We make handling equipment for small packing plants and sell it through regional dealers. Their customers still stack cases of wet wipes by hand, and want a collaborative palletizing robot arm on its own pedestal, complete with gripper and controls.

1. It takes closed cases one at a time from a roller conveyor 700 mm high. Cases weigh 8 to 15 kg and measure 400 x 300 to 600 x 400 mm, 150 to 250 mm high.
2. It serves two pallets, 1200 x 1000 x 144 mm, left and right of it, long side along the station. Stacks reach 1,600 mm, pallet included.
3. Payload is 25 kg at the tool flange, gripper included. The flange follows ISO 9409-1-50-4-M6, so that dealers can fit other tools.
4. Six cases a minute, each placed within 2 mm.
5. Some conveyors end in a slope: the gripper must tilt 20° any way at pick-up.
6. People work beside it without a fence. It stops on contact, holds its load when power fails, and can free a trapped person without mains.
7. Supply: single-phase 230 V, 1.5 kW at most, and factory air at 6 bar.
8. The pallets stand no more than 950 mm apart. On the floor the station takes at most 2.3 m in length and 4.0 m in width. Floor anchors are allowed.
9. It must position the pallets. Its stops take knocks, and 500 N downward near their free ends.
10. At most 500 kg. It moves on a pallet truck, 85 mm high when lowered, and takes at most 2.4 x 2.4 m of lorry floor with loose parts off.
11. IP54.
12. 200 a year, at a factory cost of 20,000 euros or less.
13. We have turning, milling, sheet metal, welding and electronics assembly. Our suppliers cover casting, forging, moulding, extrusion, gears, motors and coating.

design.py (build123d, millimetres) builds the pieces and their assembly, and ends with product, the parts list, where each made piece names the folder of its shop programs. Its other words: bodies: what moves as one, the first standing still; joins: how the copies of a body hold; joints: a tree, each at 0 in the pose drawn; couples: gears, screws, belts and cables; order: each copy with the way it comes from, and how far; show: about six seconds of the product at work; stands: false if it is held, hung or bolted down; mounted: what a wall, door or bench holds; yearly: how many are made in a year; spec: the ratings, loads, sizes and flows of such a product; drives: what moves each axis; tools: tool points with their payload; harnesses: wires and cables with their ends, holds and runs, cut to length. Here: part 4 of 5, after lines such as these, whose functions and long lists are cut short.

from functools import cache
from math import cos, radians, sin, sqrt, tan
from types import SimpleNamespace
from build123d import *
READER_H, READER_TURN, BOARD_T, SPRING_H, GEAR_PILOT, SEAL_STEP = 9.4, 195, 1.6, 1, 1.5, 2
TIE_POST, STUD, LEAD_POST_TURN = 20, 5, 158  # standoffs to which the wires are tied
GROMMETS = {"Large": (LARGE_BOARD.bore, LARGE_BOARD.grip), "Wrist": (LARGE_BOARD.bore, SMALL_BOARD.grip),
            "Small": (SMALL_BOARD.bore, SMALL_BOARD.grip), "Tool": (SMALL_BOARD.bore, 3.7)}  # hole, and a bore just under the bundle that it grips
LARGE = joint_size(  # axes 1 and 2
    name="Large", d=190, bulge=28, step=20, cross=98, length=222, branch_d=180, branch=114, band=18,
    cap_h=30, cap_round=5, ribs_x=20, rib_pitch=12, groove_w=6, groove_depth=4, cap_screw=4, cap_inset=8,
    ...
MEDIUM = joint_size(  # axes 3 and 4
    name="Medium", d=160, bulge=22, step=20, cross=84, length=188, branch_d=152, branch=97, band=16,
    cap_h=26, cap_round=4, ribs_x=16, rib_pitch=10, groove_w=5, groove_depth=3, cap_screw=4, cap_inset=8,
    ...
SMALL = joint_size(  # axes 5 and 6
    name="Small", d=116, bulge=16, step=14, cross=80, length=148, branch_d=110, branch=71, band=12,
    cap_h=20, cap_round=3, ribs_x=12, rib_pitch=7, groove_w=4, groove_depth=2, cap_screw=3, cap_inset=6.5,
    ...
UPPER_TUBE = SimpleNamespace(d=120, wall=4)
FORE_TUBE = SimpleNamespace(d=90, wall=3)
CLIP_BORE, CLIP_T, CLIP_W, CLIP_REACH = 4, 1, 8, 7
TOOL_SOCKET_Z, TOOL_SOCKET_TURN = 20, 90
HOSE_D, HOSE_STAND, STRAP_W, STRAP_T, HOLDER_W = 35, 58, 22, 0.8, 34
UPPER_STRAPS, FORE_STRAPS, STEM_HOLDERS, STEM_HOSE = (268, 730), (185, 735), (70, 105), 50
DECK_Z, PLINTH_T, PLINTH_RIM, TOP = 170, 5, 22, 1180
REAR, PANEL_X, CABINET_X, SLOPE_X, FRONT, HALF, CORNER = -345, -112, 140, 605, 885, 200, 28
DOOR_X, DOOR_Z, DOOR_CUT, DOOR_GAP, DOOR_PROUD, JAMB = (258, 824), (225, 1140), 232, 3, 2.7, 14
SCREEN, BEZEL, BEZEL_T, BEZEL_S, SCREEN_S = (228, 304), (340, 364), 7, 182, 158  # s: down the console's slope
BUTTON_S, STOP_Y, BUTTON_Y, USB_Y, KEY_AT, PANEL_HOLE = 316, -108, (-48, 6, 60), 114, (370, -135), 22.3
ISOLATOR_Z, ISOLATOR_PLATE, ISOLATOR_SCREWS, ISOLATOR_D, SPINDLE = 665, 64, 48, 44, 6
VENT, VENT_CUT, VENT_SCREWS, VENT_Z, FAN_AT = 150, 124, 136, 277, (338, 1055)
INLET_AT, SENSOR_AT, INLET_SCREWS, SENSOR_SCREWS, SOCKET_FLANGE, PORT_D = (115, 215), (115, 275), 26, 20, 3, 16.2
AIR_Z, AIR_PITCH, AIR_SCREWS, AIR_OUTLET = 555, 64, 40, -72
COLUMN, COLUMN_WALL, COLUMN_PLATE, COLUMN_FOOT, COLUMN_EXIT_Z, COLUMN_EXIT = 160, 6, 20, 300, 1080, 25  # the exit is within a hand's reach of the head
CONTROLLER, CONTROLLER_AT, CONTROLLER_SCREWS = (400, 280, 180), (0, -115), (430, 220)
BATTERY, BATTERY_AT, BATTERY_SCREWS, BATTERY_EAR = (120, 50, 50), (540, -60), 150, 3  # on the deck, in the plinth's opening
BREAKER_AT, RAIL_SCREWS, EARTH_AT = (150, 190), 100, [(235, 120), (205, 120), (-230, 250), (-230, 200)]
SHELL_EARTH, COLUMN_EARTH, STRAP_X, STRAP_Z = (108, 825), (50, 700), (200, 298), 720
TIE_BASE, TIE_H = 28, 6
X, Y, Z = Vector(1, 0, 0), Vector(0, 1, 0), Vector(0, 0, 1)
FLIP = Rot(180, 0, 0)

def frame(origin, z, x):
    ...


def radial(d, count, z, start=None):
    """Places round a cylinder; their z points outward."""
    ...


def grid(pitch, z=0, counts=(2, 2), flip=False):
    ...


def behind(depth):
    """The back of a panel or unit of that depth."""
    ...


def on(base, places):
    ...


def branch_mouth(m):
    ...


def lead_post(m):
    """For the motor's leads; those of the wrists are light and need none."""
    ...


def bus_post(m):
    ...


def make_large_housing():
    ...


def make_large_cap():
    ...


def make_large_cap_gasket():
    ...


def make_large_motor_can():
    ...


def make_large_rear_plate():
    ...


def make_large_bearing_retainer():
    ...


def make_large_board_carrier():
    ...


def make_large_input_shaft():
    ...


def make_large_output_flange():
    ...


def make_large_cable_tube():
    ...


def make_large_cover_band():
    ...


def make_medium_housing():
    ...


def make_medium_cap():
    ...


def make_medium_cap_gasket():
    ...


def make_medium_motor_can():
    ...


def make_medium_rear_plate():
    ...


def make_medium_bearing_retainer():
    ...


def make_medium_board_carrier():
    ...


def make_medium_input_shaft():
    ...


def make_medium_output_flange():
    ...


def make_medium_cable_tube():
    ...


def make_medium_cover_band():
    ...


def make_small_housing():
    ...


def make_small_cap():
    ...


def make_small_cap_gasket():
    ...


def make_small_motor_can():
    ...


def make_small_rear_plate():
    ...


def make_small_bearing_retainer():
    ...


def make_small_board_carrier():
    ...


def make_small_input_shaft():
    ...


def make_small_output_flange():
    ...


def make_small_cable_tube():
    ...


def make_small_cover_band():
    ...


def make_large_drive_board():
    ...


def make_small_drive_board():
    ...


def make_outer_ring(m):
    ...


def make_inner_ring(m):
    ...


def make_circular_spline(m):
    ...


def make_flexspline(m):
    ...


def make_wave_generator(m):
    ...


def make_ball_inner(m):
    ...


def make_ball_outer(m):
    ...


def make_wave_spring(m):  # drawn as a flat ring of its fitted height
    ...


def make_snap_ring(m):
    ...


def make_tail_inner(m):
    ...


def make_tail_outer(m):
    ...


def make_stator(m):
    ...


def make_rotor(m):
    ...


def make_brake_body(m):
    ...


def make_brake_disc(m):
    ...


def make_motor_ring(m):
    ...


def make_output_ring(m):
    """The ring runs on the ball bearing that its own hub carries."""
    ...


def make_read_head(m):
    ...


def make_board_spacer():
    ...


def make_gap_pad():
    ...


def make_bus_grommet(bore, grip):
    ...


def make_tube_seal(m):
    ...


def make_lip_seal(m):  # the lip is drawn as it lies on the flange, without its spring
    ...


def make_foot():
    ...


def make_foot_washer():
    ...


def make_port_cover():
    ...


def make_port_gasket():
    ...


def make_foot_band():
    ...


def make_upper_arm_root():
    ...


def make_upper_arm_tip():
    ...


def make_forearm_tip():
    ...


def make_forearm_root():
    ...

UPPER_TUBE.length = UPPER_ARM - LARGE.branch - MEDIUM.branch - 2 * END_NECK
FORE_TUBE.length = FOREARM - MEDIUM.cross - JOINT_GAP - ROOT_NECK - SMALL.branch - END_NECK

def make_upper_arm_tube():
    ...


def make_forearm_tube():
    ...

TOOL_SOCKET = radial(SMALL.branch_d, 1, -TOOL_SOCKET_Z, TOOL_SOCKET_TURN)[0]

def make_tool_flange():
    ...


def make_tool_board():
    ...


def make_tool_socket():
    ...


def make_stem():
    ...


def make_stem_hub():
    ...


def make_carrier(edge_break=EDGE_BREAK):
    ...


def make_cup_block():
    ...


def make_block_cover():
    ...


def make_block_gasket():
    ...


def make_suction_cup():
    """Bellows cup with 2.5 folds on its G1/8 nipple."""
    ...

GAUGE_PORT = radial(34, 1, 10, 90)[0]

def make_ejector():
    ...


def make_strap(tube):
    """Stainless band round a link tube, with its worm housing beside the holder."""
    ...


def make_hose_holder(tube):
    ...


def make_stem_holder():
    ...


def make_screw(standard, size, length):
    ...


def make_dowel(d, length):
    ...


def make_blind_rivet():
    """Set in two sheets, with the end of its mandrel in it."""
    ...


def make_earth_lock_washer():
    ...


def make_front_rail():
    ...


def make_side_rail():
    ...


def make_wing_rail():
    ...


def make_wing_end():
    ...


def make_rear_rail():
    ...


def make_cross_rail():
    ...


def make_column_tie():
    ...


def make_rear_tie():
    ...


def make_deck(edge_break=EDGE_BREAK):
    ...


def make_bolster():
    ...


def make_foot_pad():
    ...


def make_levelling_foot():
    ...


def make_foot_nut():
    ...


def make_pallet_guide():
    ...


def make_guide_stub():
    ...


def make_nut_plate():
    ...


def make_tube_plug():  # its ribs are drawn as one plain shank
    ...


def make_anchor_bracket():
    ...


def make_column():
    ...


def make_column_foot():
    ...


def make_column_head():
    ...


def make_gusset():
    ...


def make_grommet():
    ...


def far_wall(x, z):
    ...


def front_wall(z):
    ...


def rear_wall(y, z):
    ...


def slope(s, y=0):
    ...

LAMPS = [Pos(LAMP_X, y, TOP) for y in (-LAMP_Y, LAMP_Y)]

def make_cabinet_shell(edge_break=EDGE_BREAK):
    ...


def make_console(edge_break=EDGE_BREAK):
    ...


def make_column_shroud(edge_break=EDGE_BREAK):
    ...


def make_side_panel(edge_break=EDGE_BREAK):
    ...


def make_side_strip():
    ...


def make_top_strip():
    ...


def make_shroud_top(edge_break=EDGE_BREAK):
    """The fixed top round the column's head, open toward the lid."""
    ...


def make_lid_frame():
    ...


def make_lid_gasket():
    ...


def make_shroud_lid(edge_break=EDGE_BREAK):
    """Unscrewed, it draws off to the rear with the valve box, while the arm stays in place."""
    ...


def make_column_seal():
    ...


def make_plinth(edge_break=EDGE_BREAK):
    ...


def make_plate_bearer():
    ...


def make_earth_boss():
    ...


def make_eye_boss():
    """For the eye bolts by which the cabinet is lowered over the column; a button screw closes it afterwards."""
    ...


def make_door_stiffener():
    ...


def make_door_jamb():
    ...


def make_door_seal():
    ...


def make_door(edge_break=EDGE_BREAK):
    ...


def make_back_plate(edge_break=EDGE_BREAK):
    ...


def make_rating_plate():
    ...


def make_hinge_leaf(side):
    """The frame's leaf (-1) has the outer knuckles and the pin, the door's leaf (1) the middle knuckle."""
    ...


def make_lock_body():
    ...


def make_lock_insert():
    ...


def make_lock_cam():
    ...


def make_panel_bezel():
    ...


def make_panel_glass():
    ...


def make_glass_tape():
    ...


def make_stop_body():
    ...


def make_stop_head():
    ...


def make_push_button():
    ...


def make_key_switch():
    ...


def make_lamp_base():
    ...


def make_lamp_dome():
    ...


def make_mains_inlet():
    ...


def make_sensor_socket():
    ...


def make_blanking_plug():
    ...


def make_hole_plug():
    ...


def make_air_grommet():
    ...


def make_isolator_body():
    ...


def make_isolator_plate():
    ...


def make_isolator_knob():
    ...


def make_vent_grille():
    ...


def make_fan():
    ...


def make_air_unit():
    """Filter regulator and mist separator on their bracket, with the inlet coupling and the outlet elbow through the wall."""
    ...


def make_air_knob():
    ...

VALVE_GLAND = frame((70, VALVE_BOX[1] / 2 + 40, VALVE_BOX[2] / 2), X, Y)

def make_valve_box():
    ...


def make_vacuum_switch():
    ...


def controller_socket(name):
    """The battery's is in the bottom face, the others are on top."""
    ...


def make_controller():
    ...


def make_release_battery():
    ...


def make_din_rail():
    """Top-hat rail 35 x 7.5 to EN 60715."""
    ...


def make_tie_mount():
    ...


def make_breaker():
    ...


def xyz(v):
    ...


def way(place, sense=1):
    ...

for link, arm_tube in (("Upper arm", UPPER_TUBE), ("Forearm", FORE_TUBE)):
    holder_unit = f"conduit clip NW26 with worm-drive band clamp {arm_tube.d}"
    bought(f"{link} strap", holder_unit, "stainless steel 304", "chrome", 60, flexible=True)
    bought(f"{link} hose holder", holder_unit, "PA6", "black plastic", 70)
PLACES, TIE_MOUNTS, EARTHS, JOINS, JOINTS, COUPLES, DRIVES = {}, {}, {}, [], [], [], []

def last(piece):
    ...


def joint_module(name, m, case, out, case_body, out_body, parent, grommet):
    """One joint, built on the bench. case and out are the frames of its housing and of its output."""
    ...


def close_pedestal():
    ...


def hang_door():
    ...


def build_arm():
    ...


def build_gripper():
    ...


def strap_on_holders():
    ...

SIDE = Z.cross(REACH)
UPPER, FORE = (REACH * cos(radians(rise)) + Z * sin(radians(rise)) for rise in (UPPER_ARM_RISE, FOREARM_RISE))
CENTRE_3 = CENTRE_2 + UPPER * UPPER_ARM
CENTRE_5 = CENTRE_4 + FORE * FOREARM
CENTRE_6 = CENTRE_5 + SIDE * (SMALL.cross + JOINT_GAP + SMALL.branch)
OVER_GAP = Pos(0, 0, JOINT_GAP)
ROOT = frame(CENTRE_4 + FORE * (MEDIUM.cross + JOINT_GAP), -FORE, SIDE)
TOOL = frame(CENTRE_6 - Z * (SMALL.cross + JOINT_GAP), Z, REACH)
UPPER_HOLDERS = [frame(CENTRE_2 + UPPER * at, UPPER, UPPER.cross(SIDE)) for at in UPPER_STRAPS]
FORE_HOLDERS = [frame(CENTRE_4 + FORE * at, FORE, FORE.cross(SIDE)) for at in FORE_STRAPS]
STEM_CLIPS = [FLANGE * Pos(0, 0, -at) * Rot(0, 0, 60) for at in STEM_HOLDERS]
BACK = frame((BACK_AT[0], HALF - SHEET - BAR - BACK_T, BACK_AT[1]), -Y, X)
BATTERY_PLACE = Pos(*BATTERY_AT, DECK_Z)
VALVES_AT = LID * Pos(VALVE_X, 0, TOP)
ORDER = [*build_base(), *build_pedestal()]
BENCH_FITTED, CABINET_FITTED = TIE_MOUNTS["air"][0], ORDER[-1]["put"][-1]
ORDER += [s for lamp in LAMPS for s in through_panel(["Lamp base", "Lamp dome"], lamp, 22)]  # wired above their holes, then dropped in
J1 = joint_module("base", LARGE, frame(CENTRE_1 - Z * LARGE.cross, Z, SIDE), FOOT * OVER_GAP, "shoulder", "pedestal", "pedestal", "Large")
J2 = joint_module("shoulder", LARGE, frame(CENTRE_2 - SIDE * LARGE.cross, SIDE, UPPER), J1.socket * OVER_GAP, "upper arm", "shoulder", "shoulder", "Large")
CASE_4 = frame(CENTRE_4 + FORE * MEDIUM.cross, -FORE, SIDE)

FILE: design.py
J3 = joint_module("elbow", MEDIUM, frame(CENTRE_3 - SIDE * MEDIUM.cross, SIDE, -UPPER), CASE_4 * branch_mouth(MEDIUM) * OVER_GAP, "upper arm", "elbow", "upper arm", "Large")
J4 = joint_module("forearm roll", MEDIUM, CASE_4, ROOT * OVER_GAP, "elbow", "forearm", "elbow", "Wrist")
CASE_6 = frame(CENTRE_6 - Z * SMALL.cross, Z, -SIDE)
J5 = joint_module("wrist pitch", SMALL, frame(CENTRE_5 + SIDE * SMALL.cross, -SIDE, -FORE), CASE_6 * branch_mouth(SMALL) * OVER_GAP, "forearm", "wrist", "forearm", "Small")
J6 = joint_module("flange roll", SMALL, CASE_6, TOOL * OVER_GAP, "wrist", "tool", "wrist", "Tool")
AXES = (J1, J2, J3, J4, J5, J6)
ORDER += build_arm()
ARM_JOINED = last("Small cover band")
ORDER += [*[s for joint in AXES for s in joint.closing], *close_pedestal(), *build_gripper(), *strap_on_holders(), *hang_door()]

# ================================================================ wiring
# Rails. 230 V 6.5 A: mains inlet, isolator, C10 breaker, controller; earth goes to the back plate, from there by wires of their own
#   to controller, cabinet and column, and from the cabinet to the door. The lid is earthed by the serrated washers under its screws.
#   48 V 18 A over a cycle, and never more than the 24 A to which the controller holds the drives. Fuse and wires bear 65 A for 2 s (3100 W, the shoulder
#   at rated torque and full speed). It comes from the controller's supply and electronic fuse, through
#   its two safety contactors, on the "bus" harnesses from drive board to drive board. As far as axis 4 a pole has 4 x AWG16 and four 20 A Mega-Fit contacts,
#   which carry 16 A each at 65 A. To the wrists it has 4 x AWG20 and four 5 A Micro-Fit contacts: they bear the fuse's 18 A without end, and with it
#   the second for which both wrists run at rated torque and full speed (20.6 A). The tool board hangs on AWG24, behind a 1 A fuse on the board of axis 6.
#   24 V 3 A: the controller's, for screen, lamps, fan, valves and sensor socket. 12 V and twice 3.3 V: made on each drive board. 24 V 0.8 A: on the tool board.
# Each motor: its joint's drive board, J3, "motor" harness; 46 A a phase on axes 1 and 2 and 26 A on 3 and 4, each over two wires, 7.5 A on 5 and 6;
#   for a second at the gears' peak 68, 47 and 15 A. Each brake: J4, "brake" harness, 48 V behind a 1 A fuse, shut without power.
# Each pair of encoders: J5, "encoder" harness. The motor's goes to the drive's processor and the first CAN pair; the output's has a supply, a processor,
#   a transceiver and a CAN pair of its own (_B). The controller's safety board compares the two, and stops the arm if they differ or pass a limit.
# Stop button: two channels on the "Console" harness to the safety board, which drops the contactors and the 48 V lines SAFE_A and SAFE_B of the bus.
#   On every drive board each line has a switch of its own in series with the brake's coil, and blocks the gate drivers.
# Brake release without drive power or mains: "Battery" harness, 48 V behind its 2 A fuse, by plain wire through the controller to the key switch. In its third
#   position the key opens the contactors and feeds the second contacts of the three buttons: while one is held, FREE_1 opens the brake of the base, FREE_2 that of
#   the shoulder, FREE_3 those from the elbow on. The same line turns the bridge's lower switches on, so a loaded joint sinks slowly on its shorted winding.
# Buttons and key: "Console". Lamps and fan: "Lamps". Valves, the vacuum of each block and the air supply's pressure: "Valves".
# Pallet and carton sensors, two guard channels: "Sensors".
BRAKE_RAIL, TOOL_RAIL = "+48V_AUX", "+48V_TOOL"  # behind their fuses
PLUS, MINUS = ["+48V"] * 4, ["GND"] * 4
NEAR_ROW, FAR_ROW = ["CANH", "CANH_B", "SAFE_A", "FREE_1", "FREE_3"], ["CANL", "CANL_B", "SAFE_B", "FREE_2", None]
BUS_PINS = {"Large": {"J1": PLUS + MINUS, "J2": PLUS + MINUS, "J6": PLUS + NEAR_ROW + MINUS + FAR_ROW, "J7": NEAR_ROW + FAR_ROW},
            "Small": {"J1": PLUS + NEAR_ROW[:4] + MINUS + FAR_ROW[:3] + [None], "J2": PLUS + NEAR_ROW[:4] + MINUS + FAR_ROW[:3] + [TOOL_RAIL]},
            "Tool": {"J1": PLUS[:1] + NEAR_ROW[:2] + MINUS[:1] + FAR_ROW[:2]}}
SIGNAL_COLOURS = {"CANH": "yellow", "CANL": "green", "CANH_B": "orange", "CANL_B": "turquoise",  # each CAN pair is twisted, without a jacket
                  "SAFE_A": "white", "SAFE_B": "blue", "FREE_1": "brown", "FREE_2": "grey", "FREE_3": "violet"}
MOTOR_PINS = {"Large": ["U", "V", "W"] * 2, "Small": ["U", "V", "W"]}
MOTOR_LEADS = {"Large": ("4 mm2 PTFE", {"amps": 23, "mm2": 4}), "Medium": ("AWG14 PTFE", {"amps": 18}), "Small": ("AWG16 PTFE", {"amps": 10})}  # wire, crimp contact
BRAKE_PINS = [BRAKE_RAIL, "BRAKE"]
ENCODER_PINS = ["+3V3", "GND", "CLK_M", "DATA_M", "+3V3_B", "GND", "CLK_O", "DATA_O"]
TOOL_PINS = ["+24V", "IN", "GND", "OUT"]
CORE_COLOURS = ["red", "black", "yellow", "green", "white", "blue", "brown", "grey", "violet", "orange", "pink", "turquoise"]
HARNESSES = []


def end(copy, by, place, **more):
    return {"on": copy, "by": by, "at": xyz(place), "out": way(place), "row": xyz(Plane(place).x_dir), **more}


def led(place, *points):
    return [xyz(place * Pos(*point)) for point in points]


def around(radius, angle, z):
    return radius * cos(radians(angle)), radius * sin(radians(angle)), z


def tied(copy, place):
    return {"tie": copy, "at": xyz(place), "along": way(place)}


def ties(*names):
    return {name: tied(copy, place * frame((0, 0, TIE_H + 4), X, Y)) for name, (copy, place) in TIE_MOUNTS.items() if name in names}


def pin_to_pin(nets, wire, amps):
    return [[net, f"a.{k + 1}", f"b.{k + 1}", f"{wire} {CORE_COLOURS[k]}", amps] for k, net in enumerate(nets) if net]


def cable(kind, d, nets, amps):
    return [{"kind": kind, "d": d, "from": "a", "to": "b", "cores": [[net, str(k + 1), str(k + 1), CORE_COLOURS[k], amps] for k, net in enumerate(nets)]}]


def harness(name, after, ends, runs, holds=None, **content):
    """Runs list ends, holds and points; the free lengths between them come from the cut list."""
    lengths = iter(CUT_LIST.get(name, []))
    runs = [run if isinstance(run, dict) else {"via": run} for run in runs]
    for run in runs:
        run["via"] = [item for stop in run["via"][:-1] for item in ([stop, next(lengths, 0)] if isinstance(stop, str) else [stop])] + run["via"][-1:]
    HARNESSES.append({"name": name, "after": after, "ends": ends, "holds": holds or {}, "runs": runs, **content})


def on_post(joint, copy, place, height, bundle=7.5):
    """A tie that holds a bundle along the outside of a standoff."""
    return tied(copy, joint.case * place * Pos(bundle / 2 + 3.7, 0, height))


def wire_joint(joint):
    """Motor, brake and encoder leads rise in the housing's bulge and come over the board's edge; the motor's go in with it, through the ledge's slot."""
    m, case, name, edge = joint.m, joint.case, joint.name.capitalize(), joint.m.board.d / 2
    top, plug = m.board_z + m.board.loop, lambda ref: {"board": joint.board, "ref": ref, "after": joint.board_screw}
    holds = {"post": on_post(joint, copy, place, TIE_POST / 2) for copy, place in zip(joint.lead_posts, lead_post(m))}
    phases, leads, (motor_wire, contact) = MOTOR_PINS[m.board.name], case * radial(m.stator_d - 5.6, 1, m.lead_z)[0], MOTOR_LEADS[m.name]
    pins = {str(k + 1): xyz(at) for k, at in enumerate(on(leads, grid((0.22 * m.lead_hole,) * 2, counts=(len(phases) // 3, 3))))}
    harness(f"{name} motor", joint.motor,
            {"a": end(joint.stator, "lead", leads, pins=pins), "b": {**plug("J3"), "fitted_in_place": True, **contact}},
            [["a", *led(case, around(m.can_d / 2 + 10, 176, m.lead_z + 4), around(m.plate_d / 2 + 6, LEAD_POST_TURN + 4, m.can_end)), *holds,
              *led(case, around(edge + 5, 145, m.board_z), around(edge - 6, 125, top - 3), (-6, m.board.motor_y, top)), "b"]],
            holds, wires=pin_to_pin(phases, motor_wire, m.motor_amps * 3 / len(phases)))
    harness(f"{name} brake", joint.brake_body, {"a": end(joint.brake_body, "lead", case * radial(m.brake_d, 1, m.encoder_z - 6, 168)[0]), "b": plug("J4")},
            [["a", *led(case, around(edge + 5, 170, m.board_z), around(edge - 1, 167, m.board_z + 17)), "b"]], wires=pin_to_pin(BRAKE_PINS, "AWG24 PTFE", 0.3))
    outlet = case * radial(m.reader_pcd + 8, 1, m.encoder_z + READER_H - 3.5, READER_TURN)[0] * Rot(0, 0, 90)
    harness(f"{name} encoder", joint.read_head, {"a": end(joint.read_head, "lead", outlet), "b": plug("J5")},
            [["a", *led(case, around(edge + 5, 200, m.board_z), around(edge - 2, 202, m.board_z + 16)), "b"]], wires=pin_to_pin(ENCODER_PINS, "AWG28 PTFE", 0.1))


def bus_end(joint, refs, lead, outward, holds, **more):
    """Its plugs, each with its pins and the points toward the first hold, and the way on from that hold."""
    board = joint.m.board
    plugs = [({"board": joint.board, "ref": ref, "keyed": "sleeves marked IN and OUT", **more}, BUS_PINS[board.name][ref],
              led(joint.case, lead(*board.plugs[ref][:2]))) for ref in refs]
    return SimpleNamespace(plugs=plugs, way=outward, holds=holds)


def by_axis(joint, *refs):
    """From the bus plugs through the grommet in the board's middle and out through the cable tube, where the wires twist; the housings go on after threading."""
    m = joint.m
    grip = {"by": joint.grommet, "at": xyz(joint.case * Pos(0, 0, m.board_z + BOARD_T / 2)), "along": way(joint.case), "after": joint.grommet}
    return bus_end(joint, refs, lambda x, y: (x / 2, y / 2, m.board_z + m.board.loop),
                   [joint.name, *led(joint.case, (0, 0, m.cross), (0, 0, m.dish_z - 3))], {joint.name: grip}, fitted_in_place=True)


def by_branch(joint, *refs):
    """From the bus plugs to the post at the board's flat, down past the carrier and out through the branch."""
    m, name, post = joint.m, f"{joint.name} post", bus_post(joint.m).position.X
    return bus_end(joint, refs, lambda x, y: ((x + post + 10) / 2, y * 0.7, m.board_z + m.board.loop - 2),
                   [name, *led(joint.case, (max(post + 11, m.can_d / 2 + 8), 0, m.cross + 20), (m.branch, 0, m.cross))],
                   {name: on_post(joint, joint.bus_post, bus_post(m), 10 if m is SMALL else 16, m.board.grip)})


def bus(name, first, second, wire, amps, lines, laid, closed, rail="+48V", **cover):
    """It is plugged to the part that stands and hangs out of it; the next joint is threaded onto it as it goes on, and then plugged.
    lines: its signals; each joint takes the release line that it is to obey on FREE_1."""
    ends, pins = {}, ({}, {})
    for found, side, names, when in zip(pins, (first, second), (("a", "a2"), ("b", "b2")), ({}, {"after": closed})):
        for key, (plug, nets, _) in zip(names, side.plugs):
            ends[key] = {**plug, **when}
            for net in nets:
                found.setdefault(net, [f"{key}.{k + 1}" for k, other in enumerate(nets) if other == net])
    nets = [(rail, f"{wire} silicone red", amps), ("GND", f"{wire} silicone black", amps),
            *[(line, f"AWG24 silicone {SIGNAL_COLOURS[line.split('>')[0]]}", 1.4 if "FREE" in line else 0.1) for line in lines]]
    pairs = lambda net: list(zip(pins[0][net.split(">")[0]], pins[1][net.split(">")[-1]]))
    runs = [{"via": ["a", *first.plugs[0][2], *first.way, *second.way[::-1], *second.plugs[0][2], "b"], **cover},
            *[{"via": ["a2", *lead, first.way[0]], **cover} for _, _, lead in first.plugs[1:]], *[[second.way[0], *lead, "b2"] for _, _, lead in second.plugs[1:]]]
    holds = {**first.holds, **{key: {"after": closed, **hold} for key, hold in second.holds.items()}}
    harness(f"{name} bus", laid, ends, runs, holds, wires=[[net, a, b, kind, load / len(pairs(net))] for net, kind, load in nets for a, b in pairs(net)])


def wire_arm():
    for joint in AXES:
        wire_joint(joint)
    column = ["column", "column high", [COLUMN / 2 + 25, 0, COLUMN_EXIT_Z - 20], [COLUMN / 2, 0, COLUMN_EXIT_Z], [20, 0, COLUMN_EXIT_Z + 30], [0, 0, TOP]]
    cabinet = SimpleNamespace(plugs=[({**controller(socket, plug), "fitted_in_place": True}, BUS_PINS["Large"][ref], [])
                                     for socket, plug, ref in (("arm", "Mega-Fit 2x4", "J1"), ("arm signals", "Micro-Fit 2x5", "J7"))],
                              holds=ties("column", "column high"), way=column)
    clip = PLACES["Cable clip"][0] * frame((-CLIP_REACH, 0, CLIP_BORE / 2 + CLIP_T), Y, X)
    tool = SimpleNamespace(plugs=[({"board": "Tool board-1", "ref": "J1"}, BUS_PINS["Tool"]["J1"], led(TOOL, (-7, -2, -6), (-16, -14, -9)))],
                           holds={"clip": {"by": "Cable clip-1", "at": xyz(clip), "along": way(clip)}}, way=["clip", *led(TOOL, (17, -12, -9))])
    can = ["CANH", "CANL", "CANH_B", "CANL_B"]
    safe = [*can, "SAFE_A", "SAFE_B"]
    bus("Base", cabinet, by_axis(J1, "J1", "J7"), "AWG16", 18, [*safe, "FREE_1", "FREE_2", "FREE_3"], CABINET_FITTED, "@base joint", cover="braid")
    bus("Shoulder", by_branch(J1, "J2", "J6"), by_axis(J2, "J1", "J7"), "AWG16", 18, [*safe, "FREE_2>FREE_1", "FREE_3>FREE_2"], J1.board_screw, "@shoulder joint")
    bus("Elbow", by_branch(J2, "J2", "J6"), by_branch(J3, "J1", "J7"), "AWG16", 18, [*safe, "FREE_2>FREE_1"], "@shoulder joint", "@elbow joint", cover="braid")
    bus("Forearm roll", by_axis(J3, "J2", "J6"), by_branch(J4, "J1", "J7"), "AWG16", 18, [*safe, "FREE_1"], "@elbow joint", "@forearm roll joint")
    bus("Wrist pitch", by_axis(J4, "J6"), by_branch(J5, "J1"), "AWG20", 18, [*safe, "FREE_1"], "@forearm roll joint", "@wrist pitch joint")
    bus("Flange roll", by_axis(J5, "J2"), by_branch(J6, "J1"), "AWG20", 10, [*safe, "FREE_1"], "@wrist pitch joint", "@flange roll joint")
    bus("Tool", tool, by_axis(J6, "J2"), "AWG24", 0.6, can, "Cable clip-1", ARM_JOINED, f"+48V>{TOOL_RAIL}")
    harness("Tool socket", last("Cap screw M3x6"),
            {"a": end("Tool socket-1", "lead", TOOL * TOOL_SOCKET * behind(9)), "b": {"board": "Tool board-1", "ref": "J2"}},
            [["a", *led(TOOL, (0, 22, 2 - TOOL_SOCKET_Z)), "b"]], wires=pin_to_pin(TOOL_PINS, "AWG26 PTFE", 0.8))


def controller(socket, plug):
    return end("Controller-1", plug, BACK * Pos(*CONTROLLER_AT) * controller_socket(socket))


def later(plug):
    """The far end of a harness that is laid in the rear bay on the bench."""
    return {**plug, "after": CABINET_FITTED}


def wire_mains():
    poles = lambda a, b: [["L", f"{a}.1", f"{b}.1", "1.5 mm2 brown 600 V", 6.5], ["N", f"{a}.2", f"{b}.2", "1.5 mm2 blue 600 V", 6.5]]
    isolator = lambda side: end("Isolator body-1", "ferrule", front_wall(ISOLATOR_Z) * radial(ISOLATOR_D, 1, -42, 90 * side)[0], pitch=12)
    breaker = lambda side: end("Breaker-1", "ferrule", BACK * Pos(*BREAKER_AT) * frame((0, 41 * side, 28), Y * side, X), pitch=18)
    earth = lambda name, out=-Z: {"on": EARTHS[name][0], "by": "ring M5", "at": xyz(EARTHS[name][1]), "out": xyz(out), "row": way(EARTHS[name][1])}
    inlet = end("Mains inlet-1", "screw", rear_wall(*INLET_AT) * behind(22), pitch=5)
    harness("Mains", BENCH_FITTED, {"a": inlet, "b": later(isolator(-1)), "pe": later(earth("mains"))},
            [{"via": ["a", "mains rear", "mains middle", "mains front", "mains rise", "fork"], "cover": "grey sleeve"}, ["fork", "b"], ["fork", "pe"]],
            {**ties("mains rear", "mains middle", "mains front", "mains rise"), "fork": {"at": [815, 170, 540], "along": [0, 0, 1]}},
            wires=[*poles("a", "b"), ["PE", "a.4", "pe.1", "1.5 mm2 green-yellow"]])
    harness("Isolator", CABINET_FITTED, {"a": isolator(1), "b": breaker(1)}, [{"via": ["a", [820, 90, 800], "isolator", "b"], "cover": "grey sleeve"}],
            ties("isolator"), wires=poles("a", "b"))
    harness("Breaker", CABINET_FITTED, {"a": breaker(-1), "b": controller("mains", "pluggable 5.08 3"), "pe": earth("controller")},
            [["a", "b"], ["b", "pe"]], wires=[*poles("a", "b"), ["PE", "b.3", "pe.1", "1.5 mm2 green-yellow"]])
    for name, after, a, b, points in (("Shell", CABINET_FITTED, earth("to shell", -X), earth("shell", X), []),
                                      ("Column", CABINET_FITTED, earth("to column", -X), earth("column", Y), []),
                                      ("Door", ORDER[-1]["put"][-1], earth("jamb"), earth("door"), [[DOOR_X[0], 40 - HALF, STRAP_Z - 130]])):
        harness(f"{name} earth", after, {"a": a, "b": b}, [["a", *points, "b"]], wires=[["PE", "a.1", "b.1", "2.5 mm2 flex green-yellow"]])


def wire_cabinet():
    pairs = lambda loads, amps: [[net, f"a.{k + 1}", pin, f"0.5 mm2 {CORE_COLOURS[k % len(CORE_COLOURS)]}", amps] for k, (net, pin) in enumerate(loads)]
    button = lambda copy, y, depth: end(copy, "ferrule", slope(BUTTON_S, y) * behind(depth - BEZEL_T), pitch=5)
    ends = {"stop": button("Stop body-1", STOP_Y, 45), "key": end("Key switch-1", "solder", slope(*KEY_AT) * behind(30), pitch=3.5),
            **{name: button(copy, y, 38) for name, copy, y in zip(("start", "pause", "reset"), ("Start button-1", "Push button-1", "Push button-2"), BUTTON_Y)}}
    contacts = [(f"STOP_{net}", f"stop.{k + 1}") for k, net in enumerate(("A1", "A2", "B1", "B2"))]
    contacts += [row for name in list(ends)[1:] for row in (("+24V", f"{name}.1"), (name.upper(), f"{name}.2"))]
    release = [("+48V_BATTERY", "key.3"), ("FREE_1", "start.4"), ("FREE_2", "pause.4"), ("FREE_3", "reset.4")]
    feed = [["RELEASE", a, b, "0.5 mm2 orange", 1.4] for a, b in (("key.4", "start.3"), ("start.3", "pause.3"), ("pause.3", "reset.3"))]  # in twin ferrules
    harness("Console", CABINET_FITTED, {"a": controller("console", "pluggable 3.81 16"), **ends},
            [{"via": ["a", "console low", "console high", "fork"], "cover": "spiral"}, *[{"via": ["fork", name], "cover": "ties"} for name in ends]],
            {**ties("console low", "console high"), "fork": {"at": [760, 120, 895], "along": [0, -1, 0]}},
            wires=[*pairs(contacts, 0.1), *pairs(contacts + release, 1.4)[len(contacts):], *feed])
    harness("Battery", CABINET_FITTED, {"a": end("Release battery-1", "lead", BATTERY_PLACE * frame((-40, BATTERY[1] / 2, 30), Y, X)), "b": controller("battery", "Micro-Fit 2x1")},
            [{"via": ["a", "b"], "cover": "sleeve"}], wires=pin_to_pin(["+48V_BATTERY", "0V"], "0.5 mm2", 1.4))
    ends = {"fan": end("Fan-1", "lead", far_wall(*FAN_AT) * frame((-60, -45, -30), -X, Y)),
            **{f"lamp{k + 1}": end(f"Lamp base-{k + 1}", "ferrule", lamp * behind(20), pitch=8) for k, lamp in enumerate(LAMPS)}}
    harness("Lamps", CABINET_FITTED, {"a": controller("lamps", "pluggable 3.81 6"), **ends},
            [{"via": ["a", "lamps low", "lamps high"], "cover": "spiral"}, ["lamps high", "fan"], ["lamps high", "lamp2"], ["lamps high", "roof", "lamp1"]],
            ties("lamps low", "lamps high", "roof"), wires=pairs([row for name in ends for row in ((name.upper(), f"{name}.1"), ("0V", f"{name}.2"))], 0.3))
    screen = lambda y, plug: end("Panel bezel-1", plug, slope(SCREEN_S + 60, y) * behind(45))
    harness("Screen data", CABINET_FITTED, {"a": controller("screen data", "RJ45"), "b": screen(40, "RJ45")}, [["a", "screen data", "b"]],
            ties("screen data"), cables=[{"kind": "Cat6", "d": 5.5, "from": "a", "to": "b"}])
    harness("Screen power", CABINET_FITTED, {"a": controller("screen power", "pluggable 3.81 2"), "b": screen(100, "pluggable 3.81 2")},
            [["a", "screen power", "b"]], ties("screen power"), cables=cable("2x0.5 cable", 4.8, ["+24V", "0V"], 1))
    harness("Sensors", BENCH_FITTED, {"a": later(controller("sensor", "pluggable 3.81 8")),
                                      "b": end("Sensor socket-1", "solder", rear_wall(*SENSOR_AT) * behind(14), pitch=1.7)},
            [["a", [330, 170, 680], "sensor fall", "sensor middle", "sensor rear", "b"]], ties("sensor fall", "sensor middle", "sensor rear"),
            cables=cable("8x0.25 cable", 5.8, ["+24V", "0V", "PALLET_L", "PALLET_R", "CARTON", "CONVEYOR", "GUARD_A", "GUARD_B"], 0.2))
    valves = lambda y, by: end("Valve box-1", by, VALVES_AT * Pos(0, y, 0) * FLIP)
    harness("Valves", CABINET_FITTED, {"a": controller("valves", "pluggable 3.81 12"), "b": valves(30, "D-sub 15")},
            [["a", "valves low", "valves high", [0, 160, 980], [-150, 90, 1020], "b"]], ties("valves low", "valves high"),
            cables=cable("12x0.25 cable", 6.8, ["+24V", "0V", *[f"{act}_{k}" for k in (1, 2, 3) for act in ("GRIP", "DROP", "VACUUM")], "AIR_OK"], 0.2))
    harness("Air supply", BENCH_FITTED, {"a": end("Air unit-1", "fitting", rear_wall(AIR_OUTLET, AIR_Z) * behind(17)), "b": valves(-30, "fitting")},
            [["a", "air", "b"]], ties("air"), cables=[{"kind": "PU hose 10x6.5 blue", "d": 10, "from": "a", "to": "b"}])


HOSE_BASE = [[0, 155, 1230], [130, 130, 1230], [240, 70, 1240], [295, -15, 1265], [285, -95, 1310], [230, -150, 1365], [165, -185, 1435], [80, -215, 1510]]
HOSE_ELBOW = [[-575, -275, 1975], [-555, -240, 2040], [-525, -170, 2065], [-495, -90, 2040], [-510, -20, 1985], [-610, 20, 1935], [-720, 5, 1950],
              [-800, -70, 1950], [-860, -130, 1910]]
HOSE_WRIST = [[-1475, -215, 1485], [-1590, -240, 1425], [-1690, -300, 1385], [-1715, -385, 1350], [-1650, -440, 1325], [-1520, -440, 1300], [-1440, -412, 1245]]
TUBE_LOOPS = [[[-1460, -390, 1085], [-1485, -325, 1110], [-1505, -260, 1170], [-1535, -180, 1150]],
              [[-1450, -440, 1085], [-1495, -500, 1110], [-1515, -490, 1185], [-1515, -410, 1190]],
              [[-1420, -450, 1080], [-1430, -505, 1120], [-1455, -540, 1175], [-1485, -578, 1145]]]


def dress_arm():
    """An air tube to each ejector and a line from each back to the vacuum switch, in one corrugated conduit along the arm."""
    clips = [(f"{piece}-{k + 1}", place * Pos(out, 0, 0)) for piece, places, out in
             (("Upper arm hose holder", UPPER_HOLDERS, UPPER_TUBE.d / 2 + HOSE_STAND), ("Forearm hose holder", FORE_HOLDERS, FORE_TUBE.d / 2 + HOSE_STAND),
              ("Stem holder", STEM_CLIPS, STEM_HOSE)) for k, place in enumerate(places)]
    ejectors = {f"e{k + 1}": end(f"Ejector-{k + 1}", "fitting", place * Pos(0, 0, 42)) for k, place in enumerate(PLACES["Ejector"])}
    gauges = {f"g{k + 1}": end(f"Ejector-{k + 1}", "fitting", place * GAUGE_PORT) for k, place in enumerate(PLACES["Ejector"])}
    harness("Air hoses", last("Forearm hose holder"), {"a": end("Valve box-1", "fitting", VALVES_AT * VALVE_GLAND), **ejectors, **gauges},
            [{"via": ["a", *HOSE_BASE, "c1", "c2", *HOSE_ELBOW, "c3", "c4", *HOSE_WRIST, "c5", "c6"], "cover": "conduit 26"},
             *[["c6", *loop, name] for name, loop in zip(ejectors, TUBE_LOOPS)], *[["c6", name] for name in gauges]],
            {f"c{k + 1}": {"by": copy, "at": xyz(place), "along": way(place)} for k, (copy, place) in enumerate(clips)},
            cables=[*[{"kind": "PU hose 8x5.5 white", "d": 8, "from": "a", "to": name} for name in ejectors],
                    *[{"kind": "PU hose 4x2.5 white", "d": 4, "from": "a", "to": name} for name in gauges]])


CUT_LIST = {  # free lengths, run by run
    "Base motor": [65, 135], "Base brake": [70], "Base encoder": [70], "Shoulder motor": [65, 135], "Shoulder brake": [70], "Shoulder encoder": [70],
    "Elbow motor": [60, 130], "Elbow brake": [75], "Elbow encoder": [75], "Forearm roll motor": [60, 130], "Forearm roll brake": [75], "Forearm roll encoder": [75],
    "Wrist pitch motor": [145], "Wrist pitch brake": [70], "Wrist pitch encoder": [60], "Flange roll motor": [145], "Flange roll brake": [70], "Flange roll encoder": [60],
    "Base bus": [375, 190, 605, 80, 425, 92], "Shoulder bus": [60, 390, 80, 100, 92], "Elbow bus": [60, 955, 62, 100, 88], "Forearm roll bus": [80, 310, 60, 98, 88],
    "Wrist pitch bus": [98, 960, 38], "Flange roll bus": [49, 220, 38], "Tool bus": [55, 195, 52], "Battery": [185],
    "Tool socket": [38], "Mains": [240, 415, 495, 270, 130, 220, 160], "Isolator": [275, 190], "Breaker": [120, 120],
    "Console": [190, 255, 120, 270, 310, 205, 145, 90], "Lamps": [190, 175, 85, 265, 335, 200], "Screen data": [195, 300],
    "Screen power": [190, 260], "Sensors": [285, 335, 365, 250], "Valves": [205, 250, 635], "Air supply": [305, 460],
    "Air hoses": [1270, 462, 830, 550, 950, 35, 425, 465, 365, 310, 175, 310],
    "Shell earth": [190], "Column earth": [280], "Door earth": [310]}
wire_arm()
wire_mains()
wire_cabinet()
dress_arm()


def copies(piece, shape):
    return [place * shape for place in PLACES[piece]]


if __name__ == "__main__":
    assembly = Compound(children=[
        *copies("Deck", make_deck()),  # Deck
        *copies("Bolster", make_bolster()),  # Bolster
        *copies("Front rail", make_front_rail()),  # Front rail
        *copies("Rear rail", make_rear_rail()),  # Rear rail
        *copies("Nut plate", make_nut_plate()),  # Nut plate
        *copies("Side rail", make_side_rail()),  # Side rail
        *copies("Wing rail", make_wing_rail()),  # Wing rail
        *copies("Wing end", make_wing_end()),  # Wing end
        *copies("Cross rail", make_cross_rail()),  # Cross rail
        *copies("Column tie", make_column_tie()),  # Column tie
        *copies("Rear tie", make_rear_tie()),  # Rear tie
        *copies("Foot pad", make_foot_pad()),  # Foot pad
        *copies("Levelling foot", make_levelling_foot()),  # Levelling foot
        *copies("Foot nut", make_foot_nut()),  # Foot nut
        *copies("Guide stub", make_guide_stub()),  # Guide stub
        *copies("Pallet guide", make_pallet_guide()),  # Pallet guide
        *copies("Tube plug", make_tube_plug()),  # Tube plug
        *copies("Anchor bracket", make_anchor_bracket()),  # Anchor bracket
        *copies("Column foot", make_column_foot()),  # Column foot
        *copies("Column", make_column()),  # Column
        *copies("Gusset", make_gusset()),  # Gusset
        *copies("Column head", make_column_head()),  # Column head
        *copies("Earth boss", make_earth_boss()),  # Earth boss
        *copies("Earth lock washer", make_earth_lock_washer()),  # Earth lock washer
        *copies("Earth screw", make_screw("ISO4762", 5, 10)),  # Earth screw
        *copies("Grommet", make_grommet()),  # Grommet
        *copies("Tie mount", make_tie_mount()),  # Tie mount
        *copies("Cabinet shell", make_cabinet_shell()),  # Cabinet shell
        *copies("Door jamb", make_door_jamb()),  # Door jamb
        *copies("Plate bearer", make_plate_bearer()),  # Plate bearer
        *copies("Console", make_console()),  # Console
        *copies("Plinth", make_plinth()),  # Plinth

        *copies("Column shroud", make_column_shroud()),  # Column shroud
        *copies("Side strip", make_side_strip()),  # Side strip
        *copies("Side panel", make_side_panel()),  # Side panel
        *copies("Top strip", make_top_strip()),  # Top strip
        *copies("Shroud top", make_shroud_top()),  # Shroud top
        *copies("Lid frame", make_lid_frame()),  # Lid frame
        *copies("Eye boss", make_eye_boss()),  # Eye boss
        *copies("Column seal", make_column_seal()),  # Column seal
        *copies("Mains inlet", make_mains_inlet()),  # Mains inlet
        *copies("Sensor socket", make_sensor_socket()),  # Sensor socket
        *copies("Blanking plug", make_blanking_plug()),  # Blanking plug
        *copies("Air unit", make_air_unit()),  # Air unit
        *copies("Air knob", make_air_knob()),  # Air knob
        *copies("Air grommet", make_air_grommet()),  # Air grommet
        *copies("Panel bezel", make_panel_bezel()),  # Panel bezel
        *copies("Glass tape", make_glass_tape()),  # Glass tape
        *copies("Panel glass", make_panel_glass()),  # Panel glass
        *copies("Stop body", make_stop_body()),  # Stop body
        *copies("Stop head", make_stop_head()),  # Stop head
        *copies("Start button", make_push_button()),  # Start button
        *copies("Push button", make_push_button()),  # Push button
        *copies("Key switch", make_key_switch()),  # Key switch
        *copies("Isolator body", make_isolator_body()),  # Isolator body
        *copies("Isolator plate", make_isolator_plate()),  # Isolator plate
        *copies("Isolator knob", make_isolator_knob()),  # Isolator knob
        *copies("Vent grille", make_vent_grille()),  # Vent grille
        *copies("Fan grille", make_vent_grille()),  # Fan grille
        *copies("Fan", make_fan()),  # Fan
        *copies("Rating plate", make_rating_plate()),  # Rating plate
        *copies("Blind rivet", make_blind_rivet()),  # Blind rivet
        *copies("Hole plug", make_hole_plug()),  # Hole plug
        *copies("Back plate", make_back_plate()),  # Back plate
        *copies("Controller", make_controller()),  # Controller
        *copies("Release battery", make_release_battery()),  # Release battery
        *copies("Din rail", make_din_rail()),  # Din rail
        *copies("Breaker", make_breaker()),  # Breaker
        *copies("Lamp base", make_lamp_base()),  # Lamp base
        *copies("Lamp dome", make_lamp_dome()),  # Lamp dome
        *copies("Large input shaft", make_large_input_shaft()),  # Large input shaft
        *copies("Large rotor", make_rotor(LARGE)),  # Large rotor
        *copies("Large ball bearing inner", make_ball_inner(LARGE)),  # Large ball bearing inner
        *copies("Large ball bearing outer", make_ball_outer(LARGE)),  # Large ball bearing outer
        *copies("Large tube seal", make_tube_seal(LARGE)),  # Large tube seal
        *copies("Large motor can", make_large_motor_can()),  # Large motor can
        *copies("Large stator", make_stator(LARGE)),  # Large stator
        *copies("Large wave spring", make_wave_spring(LARGE)),  # Large wave spring
        *copies("Large rear plate", make_large_rear_plate()),  # Large rear plate
        *copies("Large bearing retainer", make_large_bearing_retainer()),  # Large bearing retainer
        *copies("Large snap ring", make_snap_ring(LARGE)),  # Large snap ring
        *copies("Large output flange", make_large_output_flange()),  # Large output flange
        *copies("Large cable tube", make_large_cable_tube()),  # Large cable tube
        *copies("Large output dowel", make_dowel(*LARGE.dowel)),  # Large output dowel
        *copies("Large housing", make_large_housing()),  # Large housing
        *copies("Large circular spline", make_circular_spline(LARGE)),  # Large circular spline
        *copies("Large crossed roller outer ring", make_outer_ring(LARGE)),  # Large crossed roller outer ring
        *copies("Large crossed roller inner ring", make_inner_ring(LARGE)),  # Large crossed roller inner ring
        *copies("Large flexspline", make_flexspline(LARGE)),  # Large flexspline
        *copies("Large wave generator", make_wave_generator(LARGE)),  # Large wave generator
        *copies("Large lip seal", make_lip_seal(LARGE)),  # Large lip seal
        *copies("Large brake body", make_brake_body(LARGE)),  # Large brake body
        *copies("Large brake disc", make_brake_disc(LARGE)),  # Large brake disc
        *copies("Large motor encoder ring", make_motor_ring(LARGE)),  # Large motor encoder ring
        *copies("Large output encoder ring", make_output_ring(LARGE)),  # Large output encoder ring
        *copies("Large read head", make_read_head(LARGE)),  # Large read head
        *copies("Large tail bearing inner", make_tail_inner(LARGE)),  # Large tail bearing inner
        *copies("Large tail bearing outer", make_tail_outer(LARGE)),  # Large tail bearing outer
        *copies("Large board carrier", make_large_board_carrier()),  # Large board carrier
        *copies("Large drive board", make_large_drive_board()),  # Large drive board
        *copies("Board spacer", make_board_spacer()),  # Board spacer
        *copies("Gap pad", make_gap_pad()),  # Gap pad
        *copies("Large bus grommet", make_bus_grommet(*GROMMETS["Large"])),  # Large bus grommet
        *copies("Wrist bus grommet", make_bus_grommet(*GROMMETS["Wrist"])),  # Wrist bus grommet
        *copies("Large cap gasket", make_large_cap_gasket()),  # Large cap gasket
        *copies("Large cap", make_large_cap()),  # Large cap
        *copies("Medium input shaft", make_medium_input_shaft()),  # Medium input shaft
        *copies("Medium rotor", make_rotor(MEDIUM)),  # Medium rotor
        *copies("Medium ball bearing inner", make_ball_inner(MEDIUM)),  # Medium ball bearing inner
        *copies("Medium ball bearing outer", make_ball_outer(MEDIUM)),  # Medium ball bearing outer
        *copies("Medium tube seal", make_tube_seal(MEDIUM)),  # Medium tube seal
        *copies("Medium motor can", make_medium_motor_can()),  # Medium motor can
        *copies("Medium stator", make_stator(MEDIUM)),  # Medium stator
        *copies("Medium wave spring", make_wave_spring(MEDIUM)),  # Medium wave spring
        *copies("Medium rear plate", make_medium_rear_plate()),  # Medium rear plate
        *copies("Medium bearing retainer", make_medium_bearing_retainer()),  # Medium bearing retainer
        *copies("Medium snap ring", make_snap_ring(MEDIUM)),  # Medium snap ring
        *copies("Medium output flange", make_medium_output_flange()),  # Medium output flange
        *copies("Medium cable tube", make_medium_cable_tube()),  # Medium cable tube
        *copies("Medium output dowel", make_dowel(*MEDIUM.dowel)),  # Medium output dowel
        *copies("Medium housing", make_medium_housing()),  # Medium housing
        *copies("Medium circular spline", make_circular_spline(MEDIUM)),  # Medium circular spline
        *copies("Medium crossed roller outer ring", make_outer_ring(MEDIUM)),  # Medium crossed roller outer ring
        *copies("Medium crossed roller inner ring", make_inner_ring(MEDIUM)),  # Medium crossed roller inner ring
        *copies("Medium flexspline", make_flexspline(MEDIUM)),  # Medium flexspline
        *copies("Medium wave generator", make_wave_generator(MEDIUM)),  # Medium wave generator
        *copies("Medium lip seal", make_lip_seal(MEDIUM)),  # Medium lip seal
        *copies("Medium brake body", make_brake_body(MEDIUM)),  # Medium brake body
        *copies("Medium brake disc", make_brake_disc(MEDIUM)),  # Medium brake disc
        *copies("Medium motor encoder ring", make_motor_ring(MEDIUM)),  # Medium motor encoder ring
        *copies("Medium output encoder ring", make_output_ring(MEDIUM)),  # Medium output encoder ring
        *copies("Medium read head", make_read_head(MEDIUM)),  # Medium read head
        *copies("Medium tail bearing inner", make_tail_inner(MEDIUM)),  # Medium tail bearing inner
        *copies("Medium tail bearing outer", make_tail_outer(MEDIUM)),  # Medium tail bearing outer
        *copies("Medium board carrier", make_medium_board_carrier()),  # Medium board carrier
        *copies("Medium cap gasket", make_medium_cap_gasket()),  # Medium cap gasket
        *copies("Medium cap", make_medium_cap()),  # Medium cap
        *copies("Small input shaft", make_small_input_shaft()),  # Small input shaft
        *copies("Small rotor", make_rotor(SMALL)),  # Small rotor
        *copies("Small ball bearing inner", make_ball_inner(SMALL)),  # Small ball bearing inner
        *copies("Small ball bearing outer", make_ball_outer(SMALL)),  # Small ball bearing outer
        *copies("Small motor can", make_small_motor_can()),  # Small motor can
        *copies("Small stator", make_stator(SMALL)),  # Small stator
        *copies("Small wave spring", make_wave_spring(SMALL)),  # Small wave spring
        *copies("Small rear plate", make_small_rear_plate()),  # Small rear plate
        *copies("Small bearing retainer", make_small_bearing_retainer()),  # Small bearing retainer
        *copies("Small snap ring", make_snap_ring(SMALL)),  # Small snap ring
        *copies("Small output flange", make_small_output_flange()),  # Small output flange
        *copies("Small cable tube", make_small_cable_tube()),  # Small cable tube
        *copies("Small housing", make_small_housing()),  # Small housing
        *copies("Small flexspline", make_flexspline(SMALL)),  # Small flexspline
        *copies("Small crossed roller outer ring", make_outer_ring(SMALL)),  # Small crossed roller outer ring
        *copies("Small crossed roller inner ring", make_inner_ring(SMALL)),  # Small crossed roller inner ring
        *copies("Small circular spline", make_circular_spline(SMALL)),  # Small circular spline
        *copies("Small wave generator", make_wave_generator(SMALL)),  # Small wave generator
        *copies("Small lip seal", make_lip_seal(SMALL)),  # Small lip seal
        *copies("Small brake body", make_brake_body(SMALL)),  # Small brake body
        *copies("Small brake disc", make_brake_disc(SMALL)),  # Small brake disc
        *copies("Small motor encoder ring", make_motor_ring(SMALL)),  # Small motor encoder ring
        *copies("Small output encoder ring", make_output_ring(SMALL)),  # Small output encoder ring
        *copies("Small read head", make_read_head(SMALL)),  # Small read head
        *copies("Small tail bearing inner", make_tail_inner(SMALL)),  # Small tail bearing inner
        *copies("Small tail bearing outer", make_tail_outer(SMALL)),  # Small tail bearing outer
        *copies("Small board carrier", make_small_board_carrier()),  # Small board carrier
        *copies("Small drive board", make_small_drive_board()),  # Small drive board
        *copies("Small bus grommet", make_bus_grommet(*GROMMETS["Small"])),  # Small bus grommet
        *copies("Tool bus grommet", make_bus_grommet(*GROMMETS["Tool"])),  # Tool bus grommet
        *copies("Small cap gasket", make_small_cap_gasket()),  # Small cap gasket
        *copies("Small cap", make_small_cap()),  # Small cap
        *copies("Tool flange", make_tool_flange()),  # Tool flange
        *copies("Tool socket", make_tool_socket()),  # Tool socket
        *copies("Tool board", make_tool_board()),  # Tool board
        *copies("Foot", make_foot()),  # Foot
        *copies("Foot washer", make_foot_washer()),  # Foot washer
        *copies("Port gasket", make_port_gasket()),  # Port gasket
        *copies("Port cover", make_port_cover()),  # Port cover
        *copies("Foot band", make_foot_band()),  # Foot band
        *copies("Large cover band", make_large_cover_band()),  # Large cover band
        *copies("Upper arm tube", make_upper_arm_tube()),  # Upper arm tube
        *copies("Upper arm root", make_upper_arm_root()),  # Upper arm root
        *copies("Upper arm tip", make_upper_arm_tip()),  # Upper arm tip
        *copies("Medium cover band", make_medium_cover_band()),  # Medium cover band
        *copies("Forearm tube", make_forearm_tube()),  # Forearm tube
        *copies("Forearm root", make_forearm_root()),  # Forearm root
        *copies("Forearm tip", make_forearm_tip()),  # Forearm tip
        *copies("Forearm cover band", make_medium_cover_band()),  # Forearm cover band
        *copies("Small cover band", make_small_cover_band()),  # Small cover band
        *copies("Shroud lid", make_shroud_lid()),  # Shroud lid
        *copies("Lid gasket", make_lid_gasket()),  # Lid gasket
        *copies("Valve box", make_valve_box()),  # Valve box
        *copies("Vacuum switch", make_vacuum_switch()),  # Vacuum switch
        *copies("Stem", make_stem()),  # Stem
        *copies("Stem holder", make_stem_holder()),  # Stem holder
        *copies("Carrier", make_carrier()),  # Carrier
        *copies("Stem hub", make_stem_hub()),  # Stem hub
        *copies("Cup block", make_cup_block()),  # Cup block
        *copies("Suction cup", make_suction_cup()),  # Suction cup
        *copies("Ejector", make_ejector()),  # Ejector
        *copies("Block gasket", make_block_gasket()),  # Block gasket
        *copies("Block cover", make_block_cover()),  # Block cover
        *copies("Upper arm strap", make_strap(UPPER_TUBE)),  # Upper arm strap
        *copies("Upper arm hose holder", make_hose_holder(UPPER_TUBE)),  # Upper arm hose holder
        *copies("Forearm strap", make_strap(FORE_TUBE)),  # Forearm strap
        *copies("Forearm hose holder", make_hose_holder(FORE_TUBE)),  # Forearm hose holder
        *copies("Door", make_door()),  # Door
        *copies("Door stiffener", make_door_stiffener()),  # Door stiffener
        *copies("Lock body", make_lock_body()),  # Lock body
        *copies("Lock insert", make_lock_insert()),  # Lock insert
        *copies("Lock cam", make_lock_cam()),  # Lock cam
        *copies("Hinge door leaf", make_hinge_leaf(1)),  # Hinge door leaf
        *copies("Hinge frame leaf", make_hinge_leaf(-1)),  # Hinge frame leaf
        *copies("Door seal", make_door_seal()),  # Door seal
        *copies("Button screw M3x6", make_screw("ISO7380", 3, 6)),  # Button screw M3x6
        *copies("Button screw M3x8", make_screw("ISO7380", 3, 8)),  # Button screw M3x8
